**Firefighting quadcopter: product brief**

**Who and why**
- Fire crews need to reach roofs, slopes and upper floors before a hose line does.
- The product is an electric quadcopter that sprays extinguishing powder forward and drops fire-extinguishing balls into flames.

**What it carries**
- Two certified 1 kg ABC powder extinguishers, 15 bar, made for lying use, with lever valve and safety pin. Each is 94 mm across and about 275 mm long. They may not be altered.
- Three extinguishing balls, 145 to 152 mm, 1.3 kg each, unaltered.
- 0.4 kg of small kit, shut in.

**What it must do**
- Spray from either extinguisher on command, and stop again. A dead drive must not leave a valve open.
- Drop each ball alone. Balls stay held without power, and through a 1 g sideways jolt.
- Show the crew a live heat picture of what lies ahead.
- Fly 15 minutes on one battery.
- Give full thrust of at least 1.8 times take-off weight, for gusts.
- Let the crew change battery, balls and extinguishers by hand in the field.

**Limits**
- Take-off mass under 25 kg, the limit of its flight class.
- Inside a 2.7 m circle with rotors turning.
- No taller than 650 mm on the ground.
- Survives a 2 g landing that touches one side first.
- Works in showers, smoke and drifting powder.

**Making it**
- 60 aircraft a year.
- Built by a small metal and sheet workshop with a nylon powder printer. It cannot cut carbon sheet, and the volume does not carry hard moulding tools.

**Design reasoning**

**What 23 kg asks of four rotors**

The payload is fixed: two extinguishers at about 1.75 kg, three balls at 1.3 kg and 0.4 kg of kit make 7.8 kg. The drawn pieces, with extinguishers, balls and a 5.5 kg battery, come to 22.5 kg. Leads add about 0.5 kg and the kit 0.4 kg, so I reckon with 23.4 kg. That is 230 N, so 57.4 N per rotor in hover.

Flight time settles the propeller. A 28-inch disc has 0.397 m², so the ideal hover power is 57.4^1.5 / √(2 × 1.225 × 0.397) = 441 W per rotor. At 55 percent overall efficiency the aircraft draws 3.2 kW loaded, and 2.1 kW once powder and balls are gone. A 12-cell, 23 Ah pack holds 1,021 Wh, of which I use 80 percent. That gives 15.3 minutes with everything aboard throughout. A 26-inch propeller would give 14. A 16 Ah pack, though 1.7 kg lighter, would give 12, and the weight of a 24 Ah pack would bring full thrust below 1.8 times take-off weight.

At full power each rotor lifts 104 N at 3.4 N m. A motor wound for 120 rpm/V gives 0.08 N m per ampere, so that takes 43 A, inside the 60 A controller. Hover needs about 1.9 N m against 2 rated. All four together draw 172 A, and the main fuse is 175 A. That is thin, though full thrust lasts seconds: the fuse's time-current curve in a warm hub must show that it holds, or fuse, module and plug must grow.

The motors stand 850 mm from the centre. Reach over the tips is 2,410 mm, and neighbouring tips are 492 mm apart, more than the rotors need.

**Arms and hub**

Each arm is a bought 25 x 22 mm carbon tube. The moment at the outer clamp is 104 N × 685 mm = 71 N m, and on 614 mm³ that is 116 MPa. At 70 GPa the end rises about 21 mm. A 20 x 17 tube would rise twice as far, so I keep the larger one, which also takes two supply leads and a signal lead inside.

Two split clamps, 65 mm apart, hold each arm between two plates. They react with about 1,100 and 1,200 N. The plates are 2 mm 7075-T6, since we cannot cut carbon sheet. Spring pins set the clamps on the plates and set each motor upright; the clamps carry the load. A milled 6061 hub wall closes the sides, and a vacuum-formed ASA cover on a gasket closes the top.

**Stacking the load**

The battery could sit on top of the hub, but then its 170 A leads would run close under the compass. I put it below the hub, in a tray that it enters from the tail. Plug and leads bound its length, so the 23 Ah take height: 89 mm, where 16 Ah would take 62. The extinguishers lie side by side under the tray, the kit canister hangs below them, and the balls sit left, right and behind. The largest side ball, 152 mm, clears its extinguisher by 4.4 mm.

The legs splay 30 degrees to skids 695 mm apart. Such a ball falls between two struts with 16 mm on either side, and passes 77 mm inside the skid tube. The canister stays 50 mm off the ground, and an open ball cradle about 56 mm, so the aircraft can land with cradles hanging.

In a 2 g landing on one skid, each of two struts takes 230 N. At the end of its socket sleeve the lever is 202 mm, which gives 279 MPa in the 16 x 14 tube, whose bending strength its maker has yet to state.

**Letting go of a ball**

A servo on the cradle's hinge would have to hold the ball all the time: (13 N weight + 8 N from the foam above) × 86 mm = 1.8 N m, against 0.5 rated. So a pawl holds the cradle's tail instead. The tail presses with about 50 N on a foot that is an arc about the pawl's pin, so the load does not turn the pawl and the servo rests.

To release, the servo overcomes friction: 50 N × 0.3 × 25 mm / 21 mm is 18 N at the release pin, and the spring adds 2. An eccentric with 4 mm throw and 9 mm radius turns that into 20 N × (4 + 0.3 × 9) mm = 0.13 N m. Powder on the faces will raise it.

A 40-degree cup alone would let the ball roll out at tan 40° = 0.84 g. A cap above closes the gap between the rims to 126.5 mm, less than the ball. The cap screws up or down for balls of 145 to 152 mm. A locknut would want a spanner for each new size, so the M6 thread that the cap hangs on has a nylon patch that grips. Even if it resists with 3 N m, that is 42 N on either side of the 72 mm rim, which a hand can turn. The patch wears: a rod or screw on which the cap turns loosely is replaced.

Dropping one side ball leaves 1.3 kg × 9.81 × 0.187 m = 2.4 N m of roll, about 1 N of trim per rotor.

**Working a certified valve from outside**

Replacing the valve with a solenoid valve would alter the extinguisher. A servo on the bottle's neck presses the existing lever with a cam. Gas on the 7 mm seat gives 58 N, and I allow 80 N with the spring. The lever brings that to 39 N at the cam as the valve cracks open, and on a 12.6 mm arm it is 0.5 N m before friction: the servo's whole rating, and half its peak. The cam stops far from dead centre, so the valve should push a dead servo back.

Hoses run to a lance on the nose through one check valve each, so one bottle cannot fill the other. The nozzle stands 290 mm outside the nearest rotor disc in plan. The narrowest bores are 3.5 mm, in the valves and the hose tails. A thermal camera sits on the lance, keyed by a pin to keep its aim.

**Making sixty**

Brackets with many faces (canister lid, cradles, saddles, servo brackets) are printed in PA12, which needs no tool. Clamps, pods and sockets are milled from 6061, round metal pieces turned, and metal sheet laser cut. The cover needs only a one-sided mould, and its walls lean 22 degrees to leave it. Motors, controllers, servos, propellers and carbon tubes are bought.

**Wiring, assembly, service**

The battery plug is the main disconnect. A power board between the plates feeds the arms through keyed plugs. It is to carry separate 5 V converters, not in the model yet, for latch servos, valve servos and camera, so three stalled latch servos at 1.2 A each cannot dim the picture. A button and a radio channel cut the motors.

The lower plate is built up first, then hub wall, arms, upper plate and legs. Pods follow, then the carrier on its rails, the canister lid with its latches, and the cover. The speed controllers cover the pod screws, so a controller comes out before its pod opens.

**Check against the brief**

- Payload: met, 7.4 kg of extinguishers and balls plus 0.4 kg of kit. The canister opens with four screws, which is slow.
- Spray and stop: to be tested, including powder in the 3.5 mm bores and the valve's push on a dead servo; if that is too weak, the cam needs a return spring.
- Balls held without power: met by the pawl's shape. The 1 g jolt is to be tested, since the printed parts give a little.
- Single drops: each ball has its own latch; release with powder on the faces is to be tested.
- Heat picture: provided; range to be tested.
- 15 minutes: not shown. At 23.4 kg with everything aboard throughout, 80 percent of 1,021 Wh at 3.2 kW gives 15.3 minutes, with next to nothing in hand; a hover test must confirm the 55 percent, or the aircraft must get lighter.
- Thrust: not shown. On a fresh battery 416 / 230 = 1.81, but the 104 N per rotor is an estimate, and a low battery gives less; to be tested on both. A kilogram of overweight would leave 1.74, and miss it. Less weight or stronger motors must give it room.
- Mass: met by estimate, 23.4 kg of 25, even if the leads weigh three times my 0.5 kg.
- Circle: met, 2,410 mm of 2,700. Height: met, 605 mm of 650.
- 2 g landing: to be drop tested, at 23.4 kg.
- Showers, smoke and powder: to be tested.
- Changes by hand: met for the battery, and for balls of every size, since the caps turn by hand. Extinguishers slide out after two thumb screws, a plug and a coupling. Fitting servo and hose to a fresh one takes tools, which misses the brief. A second pair with both fitted, not in the parts list yet, would cover one change; beyond that, collar and hose need hand fastenings, or the buyer must be asked whether later refills may get theirs at the station.
- 60 a year without hard moulds or carbon sheet: met.

Weak spots: thrust and flight time with only 1 and 2 percent in hand, motors that hover close to their rated torque (their heat is to be worked out), the fuse margin, the valve servos that start at their full rating (with friction above it, though within their peak; tests must show that they open the valve every time, or stronger ones go in), the springy arms (their natural frequency is to be calculated), no spare rotor if one fails, and only 0.7 mm between the open rear cradle and the canister, which calls for a shallower keel. A failed rotor can drop the aircraft on people, and from roof height a parachute may open too late. The manual keeps everybody out from under it, and at least as far to the side as it flies high; no aircraft is released without that rule. The hazard stays open: spare rotors or a quicker parachute must be designed in, and the buyer asked whether crews can keep that distance at a fire.

design.py (build123d, millimetres) builds the pieces and their assembly, and ends with product, the parts list, where each made piece names the folder of its shop programs. Its other words: bodies: what moves as one, the first standing still; joins: how the copies of a body hold; joints: a tree, each at 0 in the pose drawn; stops: copies that meet at the end of a range; followers: pushed along until they touch; springs: their two ends; cables: drawn only; order: each copy with the way it comes from, and how far; show: about six seconds of the product at work; limbs: a latch, tab or flap that bends as part of its piece; yearly: how many are made in a year; spec: the ratings, loads, sizes and flows of such a product; drives: what moves each axis; tools: tool points with their payload; balances: it walks, flies, swims or balances. Part 1 of 4:

FILE: design.py
"""Firefighting quadcopter: two powder extinguishers on a forward lance, and three fire balls in trapdoor cradles."""
from functools import cache
from math import cos, radians, sin, sqrt, tan

from build123d import *


# Airframe: X to the nose, Y to the left
HEADING = 225
ARM_ANGLES = {"front left": 45, "rear left": 135, "rear right": 225, "front right": 315}
MOTOR_R, ARM_Z = 850, 468
ARM_D, ARM_BORE, ARM_ROOT = 25, 22, 84
HUB, HUB_CORNER, HUB_Z, HUB_H = 300, 186, 443, 48
HUB_WALL, COLUMN_D, HUB_FILLET, ARM_HOLE = 2.5, 9, 7, 25.5
SIDE_COLUMN, CORNER_COLUMN = (142, 54), (135, 110)
KEY_AT, KEY_DEPTH, ARM_LEAD_IN, AERIAL_Y = (-82, -SIDE_COLUMN[0]), 4, 0.5, 86
BUTTON_D, BUTTON_PITCH, SMA_D, SMA_PITCH = 10, 0.75, 6.35, 0.706  # SMA bulkhead 1/4-36
SMA_FACE, WHIP_MOUTH = 8, 3  # the socket's mating face and the whip's mouth, from the hub's wall
PLATE, PLATE_GAP, PLATE_PLAY = 2, 32, 0.3
UPPER, UPPER_CORNER, UPPER_WINDOW = 268, 167, 134
CLAMP_STATIONS, CLAMP_L, CLAMP_T, CLAMP_BOLT, SPLIT = (95, 160), 48, 10, 18, 0.6
SPACER_D, SPACER_SPIGOT = 8, (6.4, 1.8)
PIN_D, PIN_L, PIN_PLAY, CLAMP_PIN = 3, 8, 0.1, 11.5  # spring pins ISO 8752
COVER_FOOT, COVER_TOP, COVER_R, COVER_H, COVER_EDGE = 256, 196, 40, 75, 8
COVER_WALL, GASKET, GASKET_FREE, GASKET_W = 2, 1, 1.2, 13
POST_SEAL, POST_SEAL_FREE, POST_WASHER = 1.2, 1.5, 1.6
POST_D, POST_H, POST_DISC, POST_FOOT, POST_LIP, POST_STUD, POST_BORE = 6, 25, 20, 10, 2, 9, 3
GPS_D, GPS_H, WHIP_OFF, WHIP_H = 54, 12, 25, 78
PIN_DEPTH = PIN_L - PLATE + 0.5
HUB_TOP = HUB_Z + HUB_H
DECK_Z = ARM_Z - PLATE_GAP / 2
BELLY_Z = DECK_Z - PLATE
ROOF_Z = DECK_Z + PLATE_GAP + PLATE
COVER_Z = HUB_TOP + GASKET
COVER_CROWN = COVER_Z + COVER_H
POST_Z = COVER_CROWN + POST_SEAL

# Motor pod: x outward along the arm, z from the arm's axis
POD_L, POD_W, POD_R, POD_UP, POD_DOWN = 66, 48, 8, 18, 36
POD_ROOM, POD_ROOM_R, POD_ROOF, POD_BRIDGE = (46, 44), 6.5, 4, 8
POD_SCREW, POD_SEAT, HEAD_BORE, POD_PIN = (27, 17.5), 9, 6, -28
ESC, ESC_SCREW, ESC_SEAT, ESC_THREAD, ESC_FINS = (66, 38, 19), 15.5, 3, 11, (7, 3.4, 2)  # fins: count, pitch, depth
BAY_W, BAY_LEAD_IN = 38.6, 0.3
LEAD_PITCH, LEAD_Z, LEAD_SLEEVE = 8, -26, (6, 2)
BAY_Z = ESC[2] - POD_DOWN

# Motor, bought complete and balanced: z from the pod's top
MOTOR_D, MOTOR_H, MOTOR_PCD, PILOT_D, PILOT_H, MOTOR_THREAD = 86, 34, 36, 26, 2, 10
BASE_D, BASE_FOOT, BASE_RISE, BASE_H = 82, 56, 3.5, 5
VENT_D, VENT_PCD, VENTS, NOTCH_W, NOTCH_R, NOTCH_ANGLE = 12, 64, 8, 13, 25, 225
SHAFT_D, BEARING_D, BEARING_W, BEARING_INNER, BEARING_STOP, TOWER_H = 10, 22, 6, 13.8, 19, 24  # bearing 6900
STATOR_BORE, STATOR_STEP, STATOR_D, STATOR_Z, STATOR_H, SLOTS = 44, 48, 78, 8, 14, 36
RING_Z, RING_TOP, RING_BORE, MAGNET, POLES = 7, 26, 83, (2, 4.8, 15), 42
BELL_UNDER, BELL_SPIGOT, BELL_WALL, BELL_RIM, BELL_CROWN, BELL_HUB, SEAT_D = 29.5, 23, 2, 31.5, 33, 26, 32
SHAFT_HEAD, SHAFT_HEAD_H, SHAFT_FOOT, COLLAR_D = 12, 6, 2, 13
FAN_SLOTS, FAN_SLOT_W = 12, 16
SLIP = 0.04  # on the diameter
PROP_HUB, PROP_T, PROP_PCD, PROP_PLATE, PROP_PLATE_T = 36, 8, 23, 32, 2
PROP_ANGLES = {"front left": 9, "rear left": 124, "rear right": 12, "front right": 80}
CLOCKWISE = ("front left", "rear right")
# 28 x 9.2 inch blade: radius, leading edge, trailing edge, angle of attack, thickness, height over the seat
BLADE = [(10, 13, -13, 0, 6.5, 4), (36, 12, -13, 5, 6, 4.5), (60, 13, -27, 17, 6, 4), (86, 15, -43, 20, 5.5, 3.5), (120, 16, -49, 18, 5, 3.5),
         (175, 16, -44, 13, 4.5, 4), (240, 14, -33, 10, 3.5, 5.5), (300, 12, -21, 8, 2.5, 7), (342, 10, -13, 6, 1.8, 8), (355, 1, -10, 6, 1.2, 8)]

# Landing gear
SKID_Y, SKID_L, FOAM_D, FOAM_BORE, FOAM_L, SPLAY = 347.6, 790, 36, 15, 272, 30
LEG_D, LEG_BORE, PLUG_HEAD = 16, 14, 3
SOCKET_W, SOCKET_BACK, SOCKET_EAR, SOCKET_FLANGE, SOCKET_H, SOCKET_FLOOR, SOCKET_MOUTH, SOCKET_THREAD = 26, 8, 6, 10, 32, 9, 30, 12
SLEEVE_D, SLEEVE_L, SLEEVE_PRESS, GLUE = 20, 86, 0.05, 0.2  # fits on the diameter
TEE_D, TEE_L, TEE_H, TEE_BOLT, TEE_BOSS, TEE_SEAT, PRINT_SLIT = 23, 42, 36, 15, 10, 5.5, 1.5
SKID_Z = FOAM_D / 2
LEG_X = (CLAMP_STATIONS[1] - CLAMP_BOLT) / sqrt(2)
LEG_OUT = (CLAMP_STATIONS[1] + CLAMP_BOLT) / sqrt(2)
LEG_Y = SKID_Y - (BELLY_Z - SKID_Z) * tan(radians(SPLAY))
LEG_L = (BELLY_Z - SKID_Z) / cos(radians(SPLAY))
SOCKET_PINS = [(13, -2), (-13, -2)]
SOCKET_HOLES = [(0, LEG_OUT - LEG_Y), (LEG_OUT - LEG_X, LEG_X - LEG_Y), (LEG_X - LEG_OUT, LEG_X - LEG_Y)]

# Carrier
RAIL_Y, RAIL_Z, RAIL_D, RAIL_BORE, RAIL_L = 100, 362, 12, 10, 160
HANGER_X, HANGER_T, HANGER_W, HANGER_HEAD, HANGER_SCREW, HANGER_THREAD = 45, 8, 28, 13, 9, 10
EYE_D, LUG_W, LUG_L, PINCH, SLIT, HANGER_FILLET = 20, 14, 17, 11.5, 2.5, 3.5
TRAY_Z, TRAY_T, TRAY_W, TRAY_FRONT, TRAY_REAR, TRAY_WALL, TRAY_LIP, TRAY_BEND = 345, 2, 164, 113, -105, 93, 16, 2
LIP_FRONT, TONGUE_W, TONGUE_END = 105, 70, 16
TRAY_BREAK, STRAP_BREAK = 0.3, 0.2  # cut edges, brushed
BATTERY, PAD, LINER, BUMPER, PAD_Y = (190, 152, 89), (180, 30, 3), (180, 126, 1), (16, 40, 40), 48
BUMPER_FREE, GLIDE = 17, (200, 12, 3)
GUIDE_FLARE, GUIDE_WALL, GUIDE_RAMP, GUIDE_SCREW, GUIDE_PLAY, HEEL_STOP = (30, 10), 3, 14, ((-112, 52), (-182, 26)), 0.3, (14, 6, 10, 52)
CATCH_ROOT, CATCH_W, CATCH_T, CATCH_H, CATCH_RAMP, CATCH_GAP, CATCH_SWING = -175, 36, 2.5, 7, 30, 1.5, 5.5
KEEPER_Y, KEEPER_W, KEEPER_XS, KEEPER_RAMP, KEEPER_SCREW, KEEPER_GAP = 41, 8, (-140, 60), (28, 3), (-100, 50), 1
SADDLE_XS, SADDLE_T, SADDLE_FOOT, SADDLE_SCREW, LINER_T, LINER_ARC, SQUEEZE = (62, -68), 18, 18, 24, 4, 126, 1.4
STRAP_T, STRAP_W, STRAP_SCREW, STRAP_TAB, STRAP_BEND = 0.8, 14, 53.5, 6.5, 1
THUMB_SCREW, TAKE_UP = 57, 2.5  # the outer foot stands off the saddle, so that its screw draws the strap tight
CAN_X, CAN_Z, CAN_D, CAN_H, CAN_EDGE = -15, 50, 150, 132, 6
CAN_WALL, LID_H, LID_TOP, LID_ROOF, LID_SPIGOT, CAN_POST, CAN_POST_D = 1.6, 30, 84, 8, 12, (30, 12), 8
LID_RIB, LID_COUNTERBORE = 2.5, 8
BALL_D, BALL_Z, BALL_SIDE, BALL_REAR = 150, 248, 187, -202
CAP_D, CAP_T, CAP_BOSS, CAP_H, BALL_THREAD, CAP_GAP, CAP_LIP, CAP_PAD = 72, 2.5, 15, 14, 8, 4.8, 2.5, (48, 16, 7)
ROD_D, ROD_Y, ROD_OVER, ROD_KNEE, ROD_SLANT, ROD_BEND, ROD_IN_CAP = 6, 140, 9, 406, 40, 12, 10
TRAY_TOP = TRAY_Z + TRAY_T
BATTERY_X = TRAY_FRONT - TRAY_T - BUMPER[0] - BATTERY[0] / 2
BATTERY_Z = TRAY_TOP + PAD[2] + LINER[2]
BATTERY_REAR = BATTERY_X - BATTERY[0] / 2
CAN_POST_L = TRAY_Z - CAN_Z - CAN_H - LID_H
BALL_TOP = BALL_Z + BALL_D / 2 + CAP_H

# Ball holder: x outward and z up from the ball's centre
DISH_ANGLE, DISH_T, DISH_SEAT, DISH_DRAIN = 40, 3, 152, (4, 10)  # takes balls of 145 to 152; it reaches 40 degrees up the ball all round
HINGE, HINGE_D, HINGE_BOSS, HINGE_PLAY, SIDE_PLAY, CRADLE_SWING = (-86, -55), 4, 14, 0.2, 0.3, 86
KEEL, KEEL_WIDTHS = [(-99, -68), (-84, -76), (-52, -82), (-5, -86), (26, -80), (49, -61)], [(-72, 20), (-30, 16), (50, 6)]  # its underside; its width at three places
TAIL_FACE, TAIL_T, TAIL_STEPS = (-125, -116), 6, (-111, -108, -97)  # it widens where it passes the cam, and again past the servo
PAWL_AT, PAWL_R, PAWL_T, PAWL_TOE, PAWL_SWING = (-122, -19), 25, 10, 3, 21
RELEASE_AT, RELEASE_L, RELEASE_PRESS = (-128.3, -39), 40, 0.02
LATCH_SPRING, LATCH_SPRING_ARM, LATCH_SPRING_SEAT = (6, 0.6, 20), 9, (6.5, 2)  # outside, wire and fitted length; from the pawl's pivot; both pockets
LATCH_AT, LATCH_SWING, CHEEK_IN, CHEEK_REACH, CHEEK_STOP = (-120, -33), 100, 15, -150, (-111, -73)
ECCENTRIC_D, ECCENTRIC_OFFSET, ECCENTRIC_REST = 18, 4, 45  # the latch cam; at rest its nose points down and outward, and it stands clear of the release pin
BALL_FALL = 160

# Extinguisher: x along its axis, from the hub's centre
BOTTLE_Y, BOTTLE_Z, BOTTLE_D, BOTTLE_REAR, BOTTLE_DOME, BOTTLE_HEEL, BOTTLE_ROLL = 66, 289, 94, -105, 80, 14, 20
NECK_D, NECK_X, NECK_END, VALVE_W, VALVE_END, OUTLET_X = 30, 126, 136, 22, 158, 147
PIVOT, LEVER_X, LEVER_T, LEVER_W, LEVER_TIP, STEM_D, STEM_LIFT, POPPET_X = (163, 14), 165, 3, 10, -42, 3, 3, 141
CAM_R, CAM_W, CAM_CORNER, CAM_T, CAM_Z, CAM_Y, CAM_GAP, CAM_OPEN = 16, 11, 3, 8, -27, 6, 0.8, 32  # at rest the cam stands clear of the lever
LOCK_AT, LOCK_D, LOCK_L, LOCK_RING, FORK_L, FORK_T, FORK_PLAY = (163.3, -6.5), 3, 24, 18, 14, 4, 0.15
PICK_UP, PICK_UP_BORE, PICK_UP_BELL, PICK_UP_BEND, PICK_UP_RUN = 8, 6, (17, 10), 40, [(95, 0), (35, -39), (-10, -39)]
SPLINE_D, SPLINE_ROOT, SPLINE_TEETH, SPLINE_GRIP, JOURNAL_D = 5, 4.4, 25, 4, 6  # servo spline 25T x 5 mm
SPLINE_PLAY, BROACH_DEPTH, BROACH_PILOT = 0.04, 4.5, (4.6, 6)  # the pilot hole runs on past the teeth, for the chips
SERVO, SERVO_Y, SERVO_TAB, SERVO_SCREW, BRACKET_T = (35, 30, 15), 8, 18, 21, 5
NECK_WALL, NECK_BOLT, NECK_LUG, NECK_SEAT, POWDER_LEVEL = 4, 22, 7, 5.5, 22
CAM_X = LEVER_X + LEVER_T + CAM_GAP + CAM_W / 2
SERVO_X = (SERVO[2] - SERVO[0]) / 2  # the case's middle, from the output

# Lance: x along the boom, from its rear end
BOOM_X, BOOM_Z, BOOM_RISE, BOOM_D, BOOM_BORE, BOOM_L = 72, 321, 6, 20, 17, 165
MOUNT_L, MOUNT_W, MOUNT_SCREWS, MOUNT_BOLTS, MOUNT_PINCH = 38, 28, [(x, y) for x in (7, 29) for y in (-8, 8)], (10, 28), 16
LANCE_SPIGOT, LANCE_L, LANCE_BORE, LEFT_PORT, RIGHT_PORT, LANCE_WEB = 20, 98, 9, 27, 18, 13
TIP_D, TIP_PITCH, TIP_SEAT, TIP_THREAD, NOZZLE_D, NOZZLE_GRIP, NOZZLE_L = 14, 1.5, 8, 14, 25, 15, 24
ORIFICE, LANCE_PIN, LANCE_PIN_DEPTH, CASE_FORK = 5, 5, 3.5, (9, 12, 6)
BARB_THREAD, BARB_HEX, BARB_D, BARB_L, BARB_BORE, HOSE_D, HOSE_BORE, HOSE_BEND = 8, 4, 5.5, 10, 3.5, 8, 5, 25
ELBOW, ELBOW_RISE, ELBOW_L, COUPLING_D, COUPLING_L, SWIVELS = 13, 11, 18, 7, 10, (225, 235)
CASE, CASE_AT, CASE_DIP, CASE_R, CASE_LID = (50, 56, 34), (316, 0, 310), 10, 5, 1.5
CASE_RIBS, CASE_RIB, CASE_HOOD, CASE_EAR = (-18, 0, 18), (8, 3), (2, 4), (12, 20)  # rib: width, height; lens hood: wall, length; the eye's ear: width, reach
CAMERA, CASE_SCREW, CASE_PORT, LENSES = (46, 40, 28), (24, 12), (11, 0), ((-9, 19), (11, 10))
CAMERA_GAP, CAMERA_PAD, TIES, TIE_LOOP = 1.4, (18, 20, 2), (75, 140), 8.1

# Electronics
BOARD, BOARD_T, BOARD_R, BOARD_HOLE, BOARD_LIFT = 96, 2, 4, 42, 5
BOARD_TURN, FEED_AT, HEADER_AT, SIGNAL_AT, LATCH_HEADER = 45, (-44, 12), (40, 12), (8, -35), (8, 36)
TERMINAL_PINS, TERMINAL_PITCH, TERMINAL_HOLE = 5, 2.54, 1.5  # press-fit screw terminals of 5 x 5 pins
XT60, XT60_PLUG, XT60_PITCH, XT60_PIN, XT60_HOLE = (16, 15.5, 8.2), 14, 7.2, 15.35, 2.7
MODULE_X, MODULE, MODULE_SCREW, MODULE_EAR = -119, (28, 50, 24), 30, 7
QS10, QS10_NOSE, QS10_PITCH, QS10_PIN = (20, 40, 34), 14, 20, 10
JST, JST_DEPTH, JST_GRIP = (7.8, 4.5, 9), 4, 0.04  # JST PH plug, three ways
AVIONICS, DAMPER, DAMPER_D, DAMPER_H, AVIONICS_T = (160, 66), (72, 25), 10, 12, 2
AUTOPILOT, RADIO, RECEIVER, RADIO_Y = (94, 44, 31), (54, 28, 12), (50, 28, 13), 88
GROMMET_AT, GROMMET_HOLE = (98, 26), 14  # the grommet's bore of 11 passes a JST PH plug beside two leads
BOARD_Z = DECK_Z + BOARD_LIFT
AVIONICS_Z = ROOF_Z + DAMPER_H

PITCH = {2.5: 0.45, 3: 0.5, 4: 0.7, 6: 1}
CLEAR = {2.5: 2.9, 3: 3.4, 4: 4.5, 6: 6.6}
UP, DOWN = (Align.CENTER, Align.CENTER, Align.MIN), (Align.CENTER, Align.CENTER, Align.MAX)
ALONG, CUT = (Align.MIN, Align.CENTER, Align.CENTER), Mode.SUBTRACT


def four(x, y):
    return [(x, y), (-x, y), (-x, -y), (x, -y)]


def eight(x, y):
    return four(x, y) + four(y, x)


def circle_of(d, count, start=0):
    return [(d / 2 * cos(radians(start + k * 360 / count)), d / 2 * sin(radians(start + k * 360 / count))) for k in range(count)]


def facing(origin, normal):
    return Plane(origin, z_dir=normal)


def bore(d, depth):
    Cylinder(d / 2, depth, align=DOWN, mode=CUT)


def tapped(d, depth):
    """A blind thread, drilled three pitches deeper."""
    bore(d, depth)
    bore(d - PITCH[d], depth + 3 * PITCH[d])


def turned(points):
    """A piece turned about z from its half section (r, z)."""
    with BuildPart() as part:
        with BuildSketch(Plane.XZ):
            Polygon(*points, align=None)
        revolve(axis=Axis.Z)
    return part.part


def tube(d, inside, length):
    with BuildPart() as part:
        with BuildSketch():
            Circle(d / 2)
            Circle(inside / 2, mode=CUT)
        extrude(amount=length)
    return part.part


def rounded_block(length, width, height, radius):
    with BuildPart() as part:
        with BuildSketch():
            RectangleRounded(length, width, radius)
        extrude(amount=height)
    return part.part


def cut_edges(sheet, thickness):
    """Where the two faces of a sheet piece meet its cut outline."""
    skins = [face for face in sheet.faces() if all(abs(edge.length - thickness) > 0.001 for edge in face.edges())]
    edges = [edge for skin in skins for edge in skin.outer_wire().edges()]
    return ShapeList(edge for edge in edges if edges.count(edge) == 1)


def octagon(side, corner, radius):
    with BuildSketch() as sketch:
        Rectangle(side, side)
        Rectangle(2 * corner, 2 * corner, rotation=45, mode=Mode.INTERSECT)
        fillet(sketch.vertices(), radius)
    return sketch.sketch


COLUMNS = eight(*SIDE_COLUMN) + eight(*CORNER_COLUMN)
INNER_BOLTS = eight((CLAMP_STATIONS[0] - CLAMP_BOLT) / sqrt(2), (CLAMP_STATIONS[0] + CLAMP_BOLT) / sqrt(2))
SPACER_BOLTS = four(2 * LEG_X - LEG_OUT, LEG_X)
LEG_BOLTS = eight(LEG_X, LEG_OUT) + SPACER_BOLTS
HANGER_SCREWS = four(HANGER_X, RAIL_Y - HANGER_SCREW) + four(HANGER_X, RAIL_Y + HANGER_SCREW)
BOARD_SCREWS = circle_of(2 * sqrt(2) * BOARD_HOLE, 4)
MODULE_SCREWS = [(MODULE_X, -MODULE_SCREW), (MODULE_X, MODULE_SCREW)]
GROMMETS = [GROMMET_AT, (GROMMET_AT[0], -GROMMET_AT[1])]
RODS = [(0, ROD_Y), (0, -ROD_Y)]
CLAMP_PINS = [p for r in CLAMP_STATIONS for p in eight((r - CLAMP_PIN) / sqrt(2), (r + CLAMP_PIN) / sqrt(2))]
ARM_PINS = circle_of(2 * CLAMP_STATIONS[0], 4, 45)
LEG_PINS = [(side * (x + u), side * (LEG_Y + v)) for side in (1, -1) for x in (LEG_X, -LEG_X) for u, v in SOCKET_PINS]
KEEPER_SCREWS = [(x, y) for y in (KEEPER_Y, -KEEPER_Y) for x in KEEPER_SCREW]
GUIDE_SCREWS = [(x, side * y) for x, y in GUIDE_SCREW for side in (1, -1)]
SADDLE_SCREWS = [(x, y) for x in SADDLE_XS for y in (-SADDLE_SCREW, SADDLE_SCREW)]
BOOM_SCREWS = [(BOOM_X + x, y) for x, y in MOUNT_SCREWS]
CAN_POSTS = [(CAN_X + x, y) for x, y in four(*CAN_POST)]


# Hub

def hub_outline():
    return octagon(HUB, HUB_CORNER, 3)


def hub_rebate():
    return octagon(HUB - 2 * HUB_WALL, HUB_CORNER - HUB_WALL, HUB_FILLET)


def hub_room():
    """Inside the wall, round the sixteen screw columns and that of the cover's key"""
    with BuildSketch() as room:
        add(hub_rebate())
        with PolarLocations(0, 4):
            for (x, y), lean in ((SIDE_COLUMN, 0), (CORNER_COLUMN, 22.5)):
                for side in (1, -1):
                    add(Pos(x, side * y) * Rot(0, 0, side * lean) * Pos(HUB_FILLET, 0) * SlotCenterToCenter(2 * HUB_FILLET, COLUMN_D, mode=Mode.PRIVATE).faces()[0], mode=CUT)
        with Locations((KEY_AT[0], KEY_AT[1] - HUB_FILLET)):
            SlotCenterToCenter(2 * HUB_FILLET, COLUMN_D, rotation=90, mode=CUT)
    return room.sketch


@cache
def hub_pocket():
    inner = hub_room().faces().sort_by(SortBy.AREA)[-1].outer_wire()
    return Face(inner.offset_2d(0.2 - HUB_FILLET).offset_2d(HUB_FILLET - 0.2))


HUB_PORT_Z = ARM_Z - HUB_Z
SMA_PORTS = [facing((0, -HUB / 2, HUB_PORT_Z), (0, -1, 0)), *(facing((-HUB / 2, y, HUB_PORT_Z), (-1, 0, 0)) for y in (AERIAL_Y, -AERIAL_Y))]


def make_hub_body():
    with BuildPart() as hub:
        extrude(hub_outline(), HUB_H)
        extrude(hub_pocket(), HUB_H, dir=(0, 0, 1), mode=CUT)
        extrude(hub_rebate(), DECK_Z - HUB_Z, mode=CUT)
        with Locations([(x, y, HUB_H) for x, y in COLUMNS]):
            tapped(3, 9)
        with Locations([facing((x, y, DECK_Z - HUB_Z), (0, 0, -1)) for x, y in eight(*SIDE_COLUMN)]):
            tapped(3, 9)
        with Locations([facing((x, y, HUB_PORT_Z), (x, y, 0)) for x, y in circle_of(2 * HUB_CORNER, 4, 45)]):
            bore(ARM_HOLE, 20)
            Cone(ARM_HOLE / 2, ARM_HOLE / 2 + ARM_LEAD_IN, ARM_LEAD_IN, align=DOWN, mode=CUT)
        with Locations((*KEY_AT, HUB_H)):
            bore(PIN_D, KEY_DEPTH)
        with Locations(facing((HUB / 2, 0, HUB_PORT_Z), (1, 0, 0))):
            bore(BUTTON_D, HUB_WALL)
        with Locations(SMA_PORTS):
            bore(SMA_D, HUB_WALL)
    return hub.part


LOWER_HOLES = {CLEAR[3]: eight(*SIDE_COLUMN) + BOARD_SCREWS + MODULE_SCREWS, CLEAR[4]: INNER_BOLTS + eight(LEG_X, LEG_OUT) + HANGER_SCREWS,
               CLEAR[6]: SPACER_BOLTS, ROD_D + 0.2: RODS, GROMMET_HOLE: GROMMETS, CLEAR[2.5]: KEEPER_SCREWS, PIN_D: CLAMP_PINS + LEG_PINS}
UPPER_HOLES = {CLEAR[3]: four(*DAMPER), CLEAR[4]: INNER_BOLTS + LEG_BOLTS, PIN_D: CLAMP_PINS + ARM_PINS}


def make_lower_plate():
    with BuildPart() as plate:
        with BuildSketch():
            add(octagon(HUB - 2 * (HUB_WALL + PLATE_PLAY), HUB_CORNER - HUB_WALL - PLATE_PLAY, HUB_FILLET))
            with Locations((MODULE_X, 0)):
                RectangleRounded(QS10[0] + 4, QS10[1] + 4, 2, mode=CUT)
            for d, places in LOWER_HOLES.items():
                with Locations(places):
                    Circle(d / 2, mode=CUT)
        extrude(amount=PLATE)
    return plate.part


def make_upper_plate():
    with BuildPart() as plate:
        with BuildSketch():
            add(octagon(UPPER, UPPER_CORNER, 5))
            Circle(UPPER_WINDOW / 2, mode=CUT)
            for d, places in UPPER_HOLES.items():
                with Locations(places):
                    Circle(d / 2, mode=CUT)
        extrude(amount=PLATE)
    return plate.part


def clamp_outline():
    with BuildSketch() as outline:
        with Locations((0, -SPLIT / 2)):
            Rectangle(CLAMP_L, (PLATE_GAP - SPLIT) / 2, align=(Align.CENTER, Align.MAX))
        Circle(ARM_D / 2, mode=CUT)
    return outline.sketch


def make_arm_clamp():  # two pins fix it on its plate; at the inner station a third one clocks the arm
    with BuildPart() as clamp:
        extrude(clamp_outline(), CLAMP_T / 2, both=True)
        with Locations([facing((x, 0, 0), (0, 1, 0)) for x in (-CLAMP_BOLT, CLAMP_BOLT)]):
            bore(CLEAR[4], PLATE_GAP / 2)
        with Locations([facing((x, -PLATE_GAP / 2, 0), (0, -1, 0)) for x in (-CLAMP_PIN, 0, CLAMP_PIN)]):
            bore(PIN_D, PIN_DEPTH)
    return clamp.part


def make_hub_spacer():
    hole, spigot, low = CLEAR[4] / 2, SPACER_SPIGOT[0] / 2, -SPACER_SPIGOT[1]
    return turned([(hole, low), (spigot - 0.3, low), (spigot, low + 0.3), (spigot, 0), (SPACER_D / 2, 0), (SPACER_D / 2, PLATE_GAP), (hole, PLATE_GAP)])


def cover_dome(inset):
    """The cover's tapered dome, its faces set in by inset."""
    lean = (COVER_FOOT - COVER_TOP) / 2 / (COVER_H - COVER_WALL)
    side_in = inset * sqrt(1 + lean ** 2)
    with BuildPart() as dome:
        for z in (0, COVER_H - inset):
            with BuildSketch(Plane.XY.offset(z)):
                side = COVER_FOOT - 2 * lean * (z - COVER_WALL) - 2 * side_in
                RectangleRounded(side, side, COVER_R - side_in)
        loft(ruled=True)
        fillet(dome.edges().group_by(Axis.Z)[-1], COVER_EDGE - inset)
    return dome.part


def make_cover():  # a key pin lets it on one way only, since it carries the compass
    with BuildPart() as cover:
        extrude(hub_outline(), COVER_WALL)
        add(cover_dome(0))
        add(cover_dome(COVER_WALL), mode=CUT)
        with Locations([(x, y, COVER_WALL) for x, y in [*COLUMNS, KEY_AT]]):
            bore(CLEAR[3], COVER_WALL)
        with Locations((0, 0, COVER_H)):
            bore(CLEAR[6], 2 * COVER_WALL)
    return cover.part


def make_cover_gasket():  # sheds rain; the hub breathes through the arms and drains round the lower plate
    with BuildPart() as gasket:
        with BuildSketch():
            add(hub_outline())
            add(octagon(HUB - 2 * GASKET_W, UPPER_CORNER, 5), mode=CUT)
            with Locations([*COLUMNS, KEY_AT]):
                Circle(CLEAR[3] / 2, mode=CUT)
        extrude(amount=GASKET_FREE)
    return gasket.part


def make_antenna_post():
    r = POST_D / 2
    return turned([(POST_BORE / 2, -POST_STUD), (r - 0.7, -POST_STUD), (r, 0.7 - POST_STUD), (r, 0), (POST_FOOT / 2, 0), (POST_FOOT / 2, POST_LIP), (r, POST_LIP),
                   (r, POST_H - POST_LIP), (POST_DISC / 2, POST_H - POST_LIP), (POST_DISC / 2, POST_H), (POST_BORE / 2, POST_H)])


def make_satellite_antenna():
    with BuildPart() as puck:
        Cylinder(GPS_D / 2, GPS_H, align=UP)
        fillet(puck.edges().sort_by(Axis.Z)[-1], 6)
        fillet(puck.edges().filter_by(GeomType.CIRCLE).sort_by(Axis.Z)[0], 3)
    return puck.part


def make_antenna_socket():
    with BuildPart() as socket:
        with BuildSketch():
            RegularPolygon(4, 6, major_radius=False)
        extrude(amount=2)
        with Locations((0, 0, -7)):
            Cylinder(SMA_D / 2, 7 + SMA_FACE, align=UP)
    return socket.part


def make_whip_antenna():  # its coupling nut draws it against the socket's face at any angle; nut and elbow are drawn as one
    with BuildPart() as whip:
        with Locations((0, 0, -4.5)):
            Cone(4.5, 3.5, 30, align=UP)
        Cone(3, 1.8, WHIP_H, align=UP)
        with Locations(facing((0, WHIP_OFF - WHIP_MOUTH, 0), (0, 1, 0))):
            Cylinder(4.4, WHIP_OFF - WHIP_MOUTH, align=DOWN)
            bore(SMA_D, SMA_FACE - WHIP_MOUTH)
    return whip.part


def make_safety_button():
    return turned([(0, -16), (4, -16), (4, -7), (BUTTON_D / 2, -7), (BUTTON_D / 2, 0), (6.5, 0), (6.5, 1.5), (5, 2), (4, 3.5), (0, 3.5)])


# Arms and pods

def make_arm_tube():  # both pin holes are drilled in one jig: they set the motor upright and at its radius
    with BuildPart() as arm:
        add(tube(ARM_D, ARM_BORE, MOTOR_R + POD_L / 2 - ARM_ROOT))
        with Locations([facing((-ARM_D / 2, 0, r - ARM_ROOT), (-1, 0, 0)) for r in (CLAMP_STATIONS[0], MOTOR_R + POD_PIN)]):
            bore(PIN_D + PIN_PLAY, ARM_D / 2)
    return arm.part


def make_arm_grommet():
    return turned([(7, -6), (ARM_BORE / 2 - 0.5, -6), (ARM_BORE / 2 + 0.2, -5), (ARM_BORE / 2 + 0.2, 0), (ARM_D / 2, 0), (ARM_D / 2, 1.5), (8, 1.5), (7, 0.5)])


def make_motor_mount():
    with BuildPart() as mount:
        with BuildSketch(Plane.XY.offset(SPLIT / 2)):
            RectangleRounded(POD_L, POD_W, POD_R)
        extrude(amount=POD_UP - SPLIT / 2)
        with BuildSketch():
            RectangleRounded(*POD_ROOM, POD_ROOM_R)
        extrude(amount=POD_UP - POD_ROOF, mode=CUT)
        Cylinder(ARM_D / 2, POD_L, rotation=(0, 90, 0), mode=CUT)
        with Locations((0, 0, POD_UP)):
            bore(PILOT_D, POD_ROOF)
            with Locations(circle_of(MOTOR_PCD, 4, 45)):
                bore(CLEAR[4], POD_ROOF)
            with Locations((POD_PIN, 0)):
                bore(PIN_D, POD_UP)
        with Locations([facing((x, y, SPLIT / 2), (0, 0, -1)) for x, y in four(*POD_SCREW)]):
            tapped(3, 9)
    return mount.part


def pod_windows():
    """Either side of the bridge that the controller is screwed to; they also drain the pod."""
    with BuildSketch() as windows:
        with GridLocations((POD_ROOM[0] + POD_BRIDGE) / 2, 0, 2, 1):
            RectangleRounded((POD_ROOM[0] - POD_BRIDGE) / 2, POD_ROOM[1], POD_ROOM_R)
    return windows.sketch


def make_controller_housing():  # the bay is open below and at both ends, so that the controller goes in with its leads straight
    with BuildPart() as housing:
        with BuildSketch(Plane.XY.offset(-POD_DOWN)):
            RectangleRounded(POD_L, POD_W, POD_R)
        extrude(amount=POD_DOWN - SPLIT / 2)
        extrude(pod_windows(), POD_DOWN, dir=(0, 0, -1), mode=CUT)
        Cylinder(ARM_D / 2, POD_L, rotation=(0, 90, 0), mode=CUT)
        with BuildSketch(Plane.YZ):
            Polygon((0, BAY_Z), (BAY_W / 2, BAY_Z), (BAY_W / 2, BAY_LEAD_IN - POD_DOWN), (BAY_W / 2 + BAY_LEAD_IN, -POD_DOWN), (0, -POD_DOWN), align=None)
            mirror(about=Plane.YZ)
        extrude(amount=POD_L / 2, both=True, mode=CUT)
        with Locations(four(*POD_SCREW)):
            bore(CLEAR[3], POD_DOWN)
        with Locations([(x, y, -POD_SEAT) for x, y in four(*POD_SCREW)]):
            bore(HEAD_BORE, POD_DOWN)
        with Locations([facing((0, y, BAY_Z), (0, 0, -1)) for y in (-ESC_SCREW, ESC_SCREW)]):
            tapped(3, ESC_THREAD)
    return housing.part


def make_speed_controller():  # its finned underside lies in the open air, and its leads leave both ends through moulded sleeves
    fins, pitch, deep = ESC_FINS
    with BuildPart() as esc:
        add(rounded_block(*ESC, 3))
        with GridLocations(0, pitch, 1, fins):
            Box(ESC[0], pitch / 2, deep, align=UP, mode=CUT)
        with Locations([(0, k * LEAD_PITCH, LEAD_Z + POD_DOWN) for k in (-1, 0, 1)]):
            Cylinder(LEAD_SLEEVE[0] / 2, ESC[0] + 2 * LEAD_SLEEVE[1], rotation=(0, 90, 0))
        with Locations([facing((0, y, 0), (0, 0, -1)) for y in (-ESC_SCREW, ESC_SCREW)]):
            CounterBoreHole(CLEAR[3] / 2, HEAD_BORE / 2, ESC_SEAT, ESC[2])
    return esc.part


# Motor: the bell's rim slots fling air out, and draw it in through the base and up between the coils

def base_section():
    pilot, tower, seat, c = (PILOT_D - SLIP) / 2, (STATOR_BORE - SLIP) / 2, BEARING_D / 2, 0.3
    return [(seat + c, -PILOT_H), (pilot - c, -PILOT_H), (pilot, c - PILOT_H), (pilot, 0), (BASE_FOOT / 2, 0), (BASE_D / 2, BASE_RISE), (BASE_D / 2, BASE_H),
            (STATOR_STEP / 2, BASE_H), (STATOR_STEP / 2, STATOR_Z), (tower, STATOR_Z), (tower, TOWER_H - 0.5), (tower - 0.5, TOWER_H),
            (seat + c, TOWER_H), (seat, TOWER_H - c), (seat, TOWER_H - BEARING_W), (BEARING_STOP / 2, TOWER_H - BEARING_W),
            (BEARING_STOP / 2, BEARING_W - PILOT_H), (seat, BEARING_W - PILOT_H), (seat, c - PILOT_H)]


BASE_VENTS = circle_of(VENT_PCD, VENTS, NOTCH_ANGLE)[1:]


def base_notch():
    with BuildSketch() as notch:
        with PolarLocations(NOTCH_R + BASE_D / 4, 1, NOTCH_ANGLE):
            SlotOverall(BASE_D / 2, NOTCH_W)
    return notch.sketch


def make_motor_base():
    with BuildPart() as base:
        add(turned(base_section()))
        with Locations([(x, y, BASE_H) for x, y in BASE_VENTS]):
            bore(VENT_D, BASE_H)
        extrude(base_notch(), BASE_H, dir=(0, 0, 1), mode=CUT)
        with Locations([facing((x, y, 0), (0, 0, -1)) for x, y in circle_of(MOTOR_PCD, 4, 45)]):
            tapped(4, MOTOR_THREAD)
    return base.part


def make_stator_core():
    with BuildPart() as core:
        with BuildSketch(Plane.XY.offset(STATOR_Z)):
            Circle(27)
            with PolarLocations(0, SLOTS):
                Polygon((26, -1.2), (STATOR_D / 2 - 1.6, -1.2), (STATOR_D / 2, -2.6), (STATOR_D / 2, 2.6), (STATOR_D / 2 - 1.6, 1.2), (26, 1.2), align=None)
            Circle(STATOR_BORE / 2, mode=CUT)
        extrude(amount=STATOR_H)
    return core.part


def make_stator_winding():
    with BuildPart() as winding:
        with BuildSketch(Plane.YZ.offset(28.5)):
            with Locations((0, STATOR_Z + STATOR_H / 2)):
                Rectangle(4.6, STATOR_H + 4)
                Rectangle(2.4, STATOR_H, mode=CUT)
        coil = extrude(amount=8.5, mode=Mode.PRIVATE)
        with PolarLocations(0, SLOTS):
            add(coil)
        with Locations((0, 0, STATOR_Z - 2)):
            add(tube(59, 55, 1.5))
    return winding.part


def make_magnet_ring():
    with BuildPart() as ring:
        with Locations((0, 0, RING_Z)):
            add(tube(MOTOR_D, RING_BORE, RING_TOP - RING_Z))
        with Locations((0, 0, STATOR_Z + STATOR_H / 2)):
            with PolarLocations((RING_BORE - MAGNET[0]) / 2, POLES):
                Box(MAGNET[0] + 0.1, *MAGNET[1:])
    return ring.part


def bell_section():
    spigot, inner, c = (RING_BORE - SLIP) / 2, RING_BORE / 2 - BELL_WALL, 0.3
    return [(SHAFT_D / 2, TOWER_H), (COLLAR_D / 2, TOWER_H), (COLLAR_D / 2, BELL_HUB), (SEAT_D / 2, BELL_HUB), (SEAT_D / 2, BELL_UNDER), (inner, BELL_UNDER), (inner, BELL_SPIGOT),
            (spigot - c, BELL_SPIGOT), (spigot, BELL_SPIGOT + c), (spigot, RING_TOP), (MOTOR_D / 2, RING_TOP), (MOTOR_D / 2, BELL_RIM - 1), (MOTOR_D / 2 - 1, BELL_RIM),
            (SEAT_D / 2, BELL_CROWN), (SEAT_D / 2, MOTOR_H), (SHAFT_D / 2, MOTOR_H)]


def make_motor_bell():
    with BuildPart() as bell:
        add(turned(bell_section()))
        with Locations([(x, y, MOTOR_H) for x, y in circle_of(PROP_PCD, 4, 45)]):
            bore(3, MOTOR_H - BELL_HUB)
        with Locations((0, 0, RING_TOP)):
            with PolarLocations(RING_BORE / 2, FAN_SLOTS):
                Box(4 * BELL_WALL, FAN_SLOT_W, BELL_UNDER - RING_TOP, align=UP, mode=CUT)
    return bell.part


def make_motor_shaft():
    r, head, top, foot = SHAFT_D / 2, (SHAFT_HEAD - SLIP) / 2, MOTOR_H + SHAFT_HEAD_H, -PILOT_H - SHAFT_FOOT
    return turned([(0, foot), (COLLAR_D / 2, foot), (COLLAR_D / 2, -PILOT_H), (r, -PILOT_H), (r, MOTOR_H), (head, MOTOR_H), (head, top - 0.8), (head - 0.8, top), (0, top)])


def make_shaft_collar():  # between the bearings' inner rings
    return tube(COLLAR_D, SHAFT_D + SLIP, TOWER_H + PILOT_H - 2 * BEARING_W)


def blade_section(radius, lead, trail, attack, thick, height):
    """A cambered aerofoil across the blade."""
    chord = (lead - trail) / cos(radians(attack))
    plane = Plane((radius, 0, height), x_dir=(0, cos(radians(attack)), sin(radians(attack))), z_dir=(1, 0, 0))
    nose = lead / cos(radians(attack))
    back = [(1, 0.03), (0.75, 0.33), (0.5, 0.52), (0.25, 0.56), (0.07, 0.34), (0, 0), (0.07, -0.28), (0.25, -0.42), (0.5, -0.36), (0.75, -0.2), (1, -0.03)]
    with BuildSketch(plane) as section:
        with BuildLine():
            skin = Spline(*[(nose - u * chord, v * thick) for u, v in back], tangents=None)
            Line(skin @ 1, skin @ 0)
        make_face()
    return section.sketch


@cache
def make_propeller_ccw():
    with BuildPart() as propeller:
        blade = loft([blade_section(*row) for row in BLADE], mode=Mode.PRIVATE)
        Cylinder(PROP_HUB / 2, PROP_T, align=UP)
        with PolarLocations(0, 2):
            add(blade)
        with Locations((0, 0, PROP_T)):
            bore(SHAFT_HEAD, PROP_T)
            with Locations(circle_of(PROP_PCD, 4, 45)):
                bore(3.2, PROP_T)
    return propeller.part


def make_propeller_cw():
    with BuildPart() as propeller:
        add(mirror(make_propeller_ccw(), Plane.XZ, mode=Mode.PRIVATE))
    return propeller.part


def make_propeller_plate():
    with BuildPart() as plate:
        with BuildSketch():
            Circle(PROP_PLATE / 2)
            with Locations(circle_of(PROP_PCD, 4, 45)):
                Circle(CLEAR[3] / 2, mode=CUT)
        extrude(amount=PROP_PLATE_T)
    return plate.part


# Landing gear

STRUT_WAY = Vector(0, sin(radians(SPLAY)), -cos(radians(SPLAY)))


def socket_outline():
    (_, nose), (ear, level), _ = SOCKET_HOLES
    corner = SOCKET_EAR * sqrt(2)
    side = ear + SOCKET_EAR
    with BuildSketch() as outline:
        Polygon((side, -SOCKET_BACK), (side, level + corner - SOCKET_EAR), (0, nose + corner), (-side, level + corner - SOCKET_EAR), (-side, -SOCKET_BACK), align=None)
        fillet(outline.vertices(), SOCKET_EAR)
    return outline.sketch


def make_leg_socket():
    with BuildPart() as socket:
        extrude(socket_outline(), SOCKET_H, dir=(0, 0, -1))
        with Locations([(side * (SOCKET_W / 2 + 15), 10, -SOCKET_FLANGE) for side in (1, -1)]):
            Box(30, 60, SOCKET_H, align=DOWN, mode=CUT)
        with Locations(Plane(STRUT_WAY * SOCKET_MOUTH, x_dir=(1, 0, 0), z_dir=STRUT_WAY)):
            Box(80, 80, 30, align=UP, mode=CUT)
            bore(SLEEVE_D, SOCKET_MOUTH - SOCKET_FLOOR)
        with Locations(SOCKET_HOLES):
            tapped(4, SOCKET_THREAD)
        with Locations(SOCKET_PINS):
            bore(PIN_D, PIN_DEPTH)
    return socket.part


def sleeve_section():
    r, inner = (SLEEVE_D + SLEEVE_PRESS) / 2, (LEG_D + GLUE) / 2
    return [(inner, 0), (r - 0.6, 0), (r, 1), (r, SLEEVE_L - 1), (r - 1, SLEEVE_L), (inner + 0.3, SLEEVE_L), (inner, SLEEVE_L - 0.3)]


def make_leg_sleeve():
    return turned(sleeve_section())


def make_strut():
    return tube(LEG_D, LEG_BORE, LEG_L - SOCKET_FLOOR - LEG_D / 2)


def make_skid_tube():
    return tube(LEG_D, LEG_BORE, SKID_L - 2 * PLUG_HEAD)


def make_skid_plug():
    return turned([(0, -10), (LEG_BORE / 2 - 0.5, -10), (LEG_BORE / 2 + 0.2, -9), (LEG_BORE / 2 + 0.2, 0), (LEG_D / 2, 0), (LEG_D / 2, PLUG_HEAD), (0, PLUG_HEAD)])


def make_skid_sleeve():
    return tube(FOAM_D, FOAM_BORE, FOAM_L)


def make_skid_tee():
    with BuildPart() as tee:
        Cylinder(TEE_D / 2, TEE_L, rotation=(0, 90, 0))
        Cylinder(TEE_D / 2 - 0.5, TEE_H, align=UP)
        with BuildSketch(Plane.XZ):
            with Locations((0, TEE_BOLT)):
                SlotCenterToCenter(2 * TEE_BOLT, TEE_BOSS)
        extrude(amount=TEE_SEAT + 3, both=True)
        Cylinder(LEG_D / 2, TEE_L, rotation=(0, 90, 0), mode=CUT)
        Cylinder(LEG_D / 2, TEE_H, align=UP, mode=CUT)
        Box(TEE_L, PRINT_SLIT, TEE_H, align=UP, mode=CUT)
        with Locations([(x, 0, TEE_BOLT) for x in (TEE_BOLT, -TEE_BOLT)]):
            Cylinder(CLEAR[3] / 2, TEE_D, rotation=(90, 0, 0), mode=CUT)
            with Locations(facing((0, TEE_SEAT, 0), (0, -1, 0))):
                bore(6.2, TEE_D)
        with BuildSketch(Plane.XZ.offset(TEE_SEAT)):
            with Locations((TEE_BOLT, TEE_BOLT), (-TEE_BOLT, TEE_BOLT)):
                RegularPolygon(2.9, 6, major_radius=False)
        extrude(amount=TEE_D, mode=CUT)
    return tee.part


# Carrier

def make_rail():
    return tube(RAIL_D, RAIL_BORE, RAIL_L)


def hanger_outline():
    top = BELLY_Z - RAIL_Z
    with BuildSketch() as outline:
        Polygon((LUG_W / 2, -LUG_L), (LUG_W / 2, -EYE_D / 2 + 3), (EYE_D / 2, -EYE_D / 2 + 6), (EYE_D / 2, EYE_D / 2 - 4), (LUG_W / 2, EYE_D), (LUG_W / 2, top - 2 * HANGER_HEAD),
                (HANGER_W / 2, top - HANGER_HEAD - 3), (HANGER_W / 2, top), (0, top), (0, -LUG_L), align=None)
        mirror(about=Plane.YZ)
        fillet([v for v in outline.vertices() if -LUG_L + 1 < v.Y < top - 1], HANGER_FILLET)
    return outline.sketch


def make_rail_hanger():
    with BuildPart() as hanger:
        extrude(hanger_outline(), HANGER_T / 2, both=True)
        Cylinder(RAIL_D / 2, HANGER_T, mode=CUT)
        Box(SLIT, LUG_L, HANGER_T, align=(Align.CENTER, Align.MAX, Align.CENTER), mode=CUT)
        with Locations(facing((LUG_W / 2, -PINCH, 0), (1, 0, 0))):
            bore(CLEAR[3], LUG_W / 2)
            bore(3, LUG_W)
        with Locations([facing((x, BELLY_Z - RAIL_Z, 0), (0, 1, 0)) for x in (-HANGER_SCREW, HANGER_SCREW)]):
            tapped(4, HANGER_THREAD)
    return hanger.part


SEAT_R, STRAP_R = BOTTLE_D / 2 - SQUEEZE + LINER_T, BOTTLE_D / 2 - 0.1
STRAP_SCREWS = [side * (BOTTLE_Y + y) for side in (1, -1) for y in (-STRAP_SCREW, THUMB_SCREW)]
STRAP_FEET = [(-1, STRAP_SCREW, SADDLE_FOOT), (1, THUMB_SCREW, SADDLE_FOOT - TAKE_UP)]  # side, screw and height of the inner and the outer foot

def make_saddle():
    foot, top, eye, end = SADDLE_FOOT, TRAY_Z - BOTTLE_Z, RAIL_Z - BOTTLE_Z, BOTTLE_Y + THUMB_SCREW + STRAP_TAB
    with BuildPart() as saddle:
        with BuildSketch(Plane.YZ):
            Polygon((0, foot), (end, foot), (end, foot + 12), (RAIL_Y + EYE_D / 2 + 1, top), (RAIL_Y + EYE_D / 2 + 1, eye), (RAIL_Y - EYE_D / 2 - 1, eye),
                    (RAIL_Y - EYE_D / 2 - 5, top), (0, top), align=None)
            with Locations((RAIL_Y, eye)):
                Circle(EYE_D / 2 + 1)
                Rectangle(LUG_W, LUG_L, align=(Align.CENTER, Align.MIN))
                Circle(RAIL_D / 2, mode=CUT)
                Rectangle(PRINT_SLIT, LUG_L, align=(Align.CENTER, Align.MIN), mode=CUT)
            with Locations((BOTTLE_Y, 0)):
                Circle(SEAT_R, mode=CUT)
            mirror(about=Plane.YZ)
        extrude(amount=SADDLE_T / 2, both=True)
        with Locations([(0, y, eye + PINCH + 1) for y in (-RAIL_Y, RAIL_Y)]):
            Cylinder(CLEAR[3] / 2, EYE_D + 4, rotation=(90, 0, 0), mode=CUT)
        with Locations([(0, y, top) for y in (-SADDLE_SCREW, SADDLE_SCREW)]):
            bore(5, 10)
        with Locations([facing((0, y, foot), (0, 0, -1)) for y in STRAP_SCREWS]):
            bore(5, 10)
    return saddle.part


def make_saddle_liner():
    with BuildPart() as liner:
        with BuildSketch(Plane.YZ):
            with BuildLine():
                arcs = [CenterArc((0, 0), r, 90 - LINER_ARC / 2, LINER_ARC) for r in (SEAT_R - LINER_T, SEAT_R)]
                Line(arcs[0] @ 0, arcs[1] @ 0)
                Line(arcs[0] @ 1, arcs[1] @ 1)
            make_face()
        extrude(amount=SADDLE_T / 2, both=True)
    return liner.part


def make_bottle_strap():  # slackened at its thumb screw, it lets the bottle slide out to the nose
    r, t = STRAP_R, STRAP_T
    with BuildPart() as strap:
        with BuildSketch(Plane.YZ):
            with BuildLine():
                for side, screw, top in STRAP_FEET:
                    end = side * (screw + STRAP_TAB)
                    FilletPolyline((side * r, 0), (side * r, top), (end, top), radius=STRAP_BEND + t)
                    FilletPolyline((side * (r + t), 0), (side * (r + t), top - t), (end, top - t), radius=STRAP_BEND)
                    Line((end, top), (end, top - t))
                CenterArc((0, 0), r, 180, 180)
                CenterArc((0, 0), r + t, 180, 180)
            make_face()
        extrude(amount=STRAP_W / 2, both=True)
        chamfer(cut_edges(strap.part, t), STRAP_BREAK)
        with Locations([(0, side * screw, top) for side, screw, top in STRAP_FEET]):
            bore(CLEAR[4], t)
    return strap.part


TRAY_HOLES = {CLEAR[4]: SADDLE_SCREWS + CAN_POSTS + BOOM_SCREWS, CLEAR[6]: [(BALL_REAR, 0)], 4.2: GUIDE_SCREWS, GROMMET_HOLE: GROMMETS}
TRAY_FLAT = TRAY_W / 2 - TRAY_T - TRAY_BEND
TRAY_NOSE = TRAY_FRONT - TRAY_T - TRAY_BEND


def tray_floor():
    with BuildSketch() as floor:
        Polygon((TRAY_NOSE, TRAY_FLAT), (TRAY_REAR, TRAY_FLAT), (BALL_REAR, TONGUE_W / 2), (BALL_REAR - TONGUE_END, TONGUE_END), (BALL_REAR - TONGUE_END, -TONGUE_END),
                (BALL_REAR, -TONGUE_W / 2), (TRAY_REAR, -TRAY_FLAT), (TRAY_NOSE, -TRAY_FLAT), align=None)
        for d, places in TRAY_HOLES.items():
            with Locations(places):
                Circle(d / 2, mode=CUT)
        with Locations(((CATCH_ROOT + BATTERY_REAR + CATCH_GAP) / 2, 0)):
            RectangleRounded(BATTERY_REAR - CATCH_ROOT + CATCH_GAP, CATCH_W + 2 * CATCH_GAP, 2, mode=CUT)
    return floor.sketch


def upstand(height):
    """The section of a flange that is bent up from the tray's floor."""
    out = TRAY_BEND + TRAY_T
    with BuildSketch() as section:
        with Locations((0, out)):
            Circle(out)
            Circle(TRAY_BEND, mode=CUT)
        Rectangle(out, out, align=Align.MIN, mode=Mode.INTERSECT)
        with Locations((TRAY_BEND, out)):
            Rectangle(TRAY_T, height - out, align=Align.MIN)
    return section.sketch


def flange(height, length):
    """An upstand along z, its free edges broken."""
    with BuildPart() as part:
        extrude(upstand(height), length / 2, both=True)
        chamfer([edge for edge in cut_edges(part.part, TRAY_T) if edge.center().X > 0.001], TRAY_BREAK)
    return part.part


def make_battery_tray():
    middle = (LIP_FRONT + TRAY_REAR) / 2
    with BuildPart() as tray:
        extrude(tray_floor(), TRAY_T, dir=(0, 0, 1))
        chamfer([edge for edge in cut_edges(tray.part, TRAY_T) if edge.center().X < TRAY_REAR], TRAY_BREAK)
        with Locations([Plane((middle, side * TRAY_FLAT, 0), x_dir=(0, side, 0), z_dir=(side, 0, 0)) for side in (1, -1)]):
            add(flange(TRAY_LIP, LIP_FRONT - TRAY_REAR))
        with Locations(Plane.XZ.shift_origin((TRAY_NOSE, 0, 0))):
            add(flange(TRAY_WALL, 2 * TRAY_FLAT))
    return tray.part


def make_battery_pad():
    return rounded_block(*PAD, 3)


def make_battery_liner():
    return rounded_block(*LINER, 3)


def make_battery_bumper():
    return rounded_block(BUMPER[2], BUMPER[1], BUMPER_FREE, 2)


def make_glide_strip():  # keeps the pack's sides off the tray's lips
    return rounded_block(*GLIDE, 1)


def make_battery():
    with BuildPart() as battery:
        Box(*BATTERY, align=UP)
        fillet(battery.edges().filter_by(Axis.X), 4)
    return battery.part


GLIDE_Y = TRAY_W / 2 - TRAY_T
GUIDE_T = BATTERY_Z - TRAY_TOP
CATCH_Z = GUIDE_T - CATCH_T / 2


def make_battery_guide():  # level with the liner: a ramp and two flares lead the pack in, a catch snaps up behind it, and two fingers stop the bottles' heels
    front, lip, inner, end = BATTERY_X - LINER[0] / 2 - GUIDE_PLAY, TRAY_REAR - GUIDE_PLAY, GLIDE_Y - GLIDE[2], BALL_REAR - TONGUE_END
    mouth, wide, (root, tip, finger, drop) = lip - GUIDE_FLARE[0], inner + GUIDE_FLARE[1], HEEL_STOP
    with BuildPart() as guide:
        with BuildSketch():
            Polygon((front, 0), (front, inner - GUIDE_PLAY), (lip, inner - GUIDE_PLAY), (lip, inner + finger), (mouth, wide + GUIDE_WALL), (BALL_REAR, TONGUE_W / 2), (end, TONGUE_END), (end, 0), align=None)
        extrude(amount=GUIDE_T)
        with BuildSketch():
            Polygon((lip, inner), (lip, inner + finger), (mouth, wide + GUIDE_WALL), (mouth, wide), align=None)
        extrude(amount=TRAY_LIP - TRAY_T)
        with BuildSketch(Plane.XZ.offset(-inner - finger)):
            Polygon((lip, 0), (lip - root, 0), (lip - tip, -drop), (lip, -drop), align=None)
        extrude(amount=inner + finger - TRAY_FLAT - GUIDE_PLAY)
        mirror(about=Plane.XZ)
        with BuildSketch(Plane.XZ):
            Polygon((end, 0.8), (end + GUIDE_RAMP, GUIDE_T), (end, GUIDE_T), align=None)
        extrude(amount=TONGUE_W, both=True, mode=CUT)
        with Locations((CATCH_ROOT, 0, GUIDE_T / 2)):
            Box(front - CATCH_ROOT, CATCH_W + 2 * CATCH_GAP, GUIDE_T, align=ALONG, mode=CUT)
        with BuildSketch(Plane.XZ):
            Polygon((CATCH_ROOT, GUIDE_T - CATCH_T), (BATTERY_REAR, GUIDE_T - CATCH_T), (BATTERY_REAR, GUIDE_T + CATCH_H), (BATTERY_REAR - 5, GUIDE_T + CATCH_H),
                    (BATTERY_REAR - CATCH_RAMP, GUIDE_T), (CATCH_ROOT, GUIDE_T), align=None)
            with Locations((CATCH_ROOT, CATCH_Z)):
                Circle(BATTERY_REAR - CATCH_ROOT, mode=Mode.INTERSECT)
        extrude(amount=CATCH_W / 2, both=True)
        with Locations((BALL_REAR, 0, GUIDE_T)):
            bore(12, GUIDE_T)
        with Locations([(x, y, GUIDE_T) for x, y in GUIDE_SCREWS]):
            CounterSinkHole(CLEAR[3] / 2, 3.36, GUIDE_T, 90)
    return guide.part


def make_battery_keeper():  # holds the pack down, and off the belly's screw heads
    (rear, front), deep = KEEPER_XS, BELLY_Z - BATTERY_Z - BATTERY[2] - KEEPER_GAP
    with BuildPart() as keeper:
        with BuildSketch(Plane.XZ):
            Polygon((rear, 0), (rear, -KEEPER_RAMP[1]), (rear + KEEPER_RAMP[0], -deep), (front, -deep), (front, 0), align=None)
        extrude(amount=KEEPER_W / 2, both=True)
        with Locations([(x, 0) for x in KEEPER_SCREW]):
            bore(1.7, 6)
    return keeper.part


CAN_SCREWS = [facing((x, y, CAN_H - LID_SPIGOT / 2), (x, y, 0)) for x, y in circle_of(CAN_D, 4, 45)]
BALL_PLACES = [Pos(0, BALL_SIDE, BALL_Z) * Rot(0, 0, 90), Pos(0, -BALL_SIDE, BALL_Z) * Rot(0, 0, -90), Pos(BALL_REAR, 0, BALL_Z) * Rot(0, 0, 180)]
CHEEK_OUT = CHEEK_IN + BRACKET_T
LATCH = Pos(LATCH_AT[0], CHEEK_OUT - SERVO_TAB, LATCH_AT[1]) * Rot(0, 180, 0)
PAWL_Y = SIDE_PLAY - CHEEK_IN + PAWL_T / 2  # pawl and tail lie beside the cam
PAWL_RELEASE = Vector(RELEASE_AT) - Vector(PAWL_AT)
PAWL_HALF, PAWL_BACK = PAWL_R - PAWL_RELEASE.length, PAWL_RELEASE.normalized().rotate(Axis.Z, -90)
PAWL_PLACE = Pos(PAWL_AT[0], PAWL_Y, PAWL_AT[1]) * Rot(90, 0, 0)
PAWL_POCKET = Plane(PAWL_RELEASE.normalized() * LATCH_SPRING_ARM + PAWL_BACK * PAWL_HALF, x_dir=(0, 0, 1), z_dir=PAWL_BACK)
SPRING_PLACE = PAWL_PLACE * PAWL_POCKET.offset(-LATCH_SPRING_SEAT[1]).location


def swung(point, pivot, angle):
    """A point (x, z) of cradle or pawl, when that has opened by the angle."""
    return Vector(pivot) + (Vector(point) - Vector(pivot)).rotate(Axis.Z, -angle)


def make_canister():  # a stowage can
    with BuildPart() as can:
        Cylinder(CAN_D / 2, CAN_H, align=UP)
        fillet(can.edges().sort_by(Axis.Z)[0], CAN_EDGE)
        offset(amount=-CAN_WALL, openings=can.faces().sort_by(Axis.Z)[-1])
        with Locations(CAN_SCREWS):
            bore(CLEAR[3], 2 * CAN_WALL)
    return can.part


def servo_window():
    """Cuts the window and the screws' pilot holes of a servo whose middle is at the current place."""
    Rectangle(SERVO[0] + 0.6, SERVO[2] + 0.6, mode=CUT)
    with Locations((-SERVO_SCREW, 0), (SERVO_SCREW, 0)):
        Circle(0.85, mode=CUT)
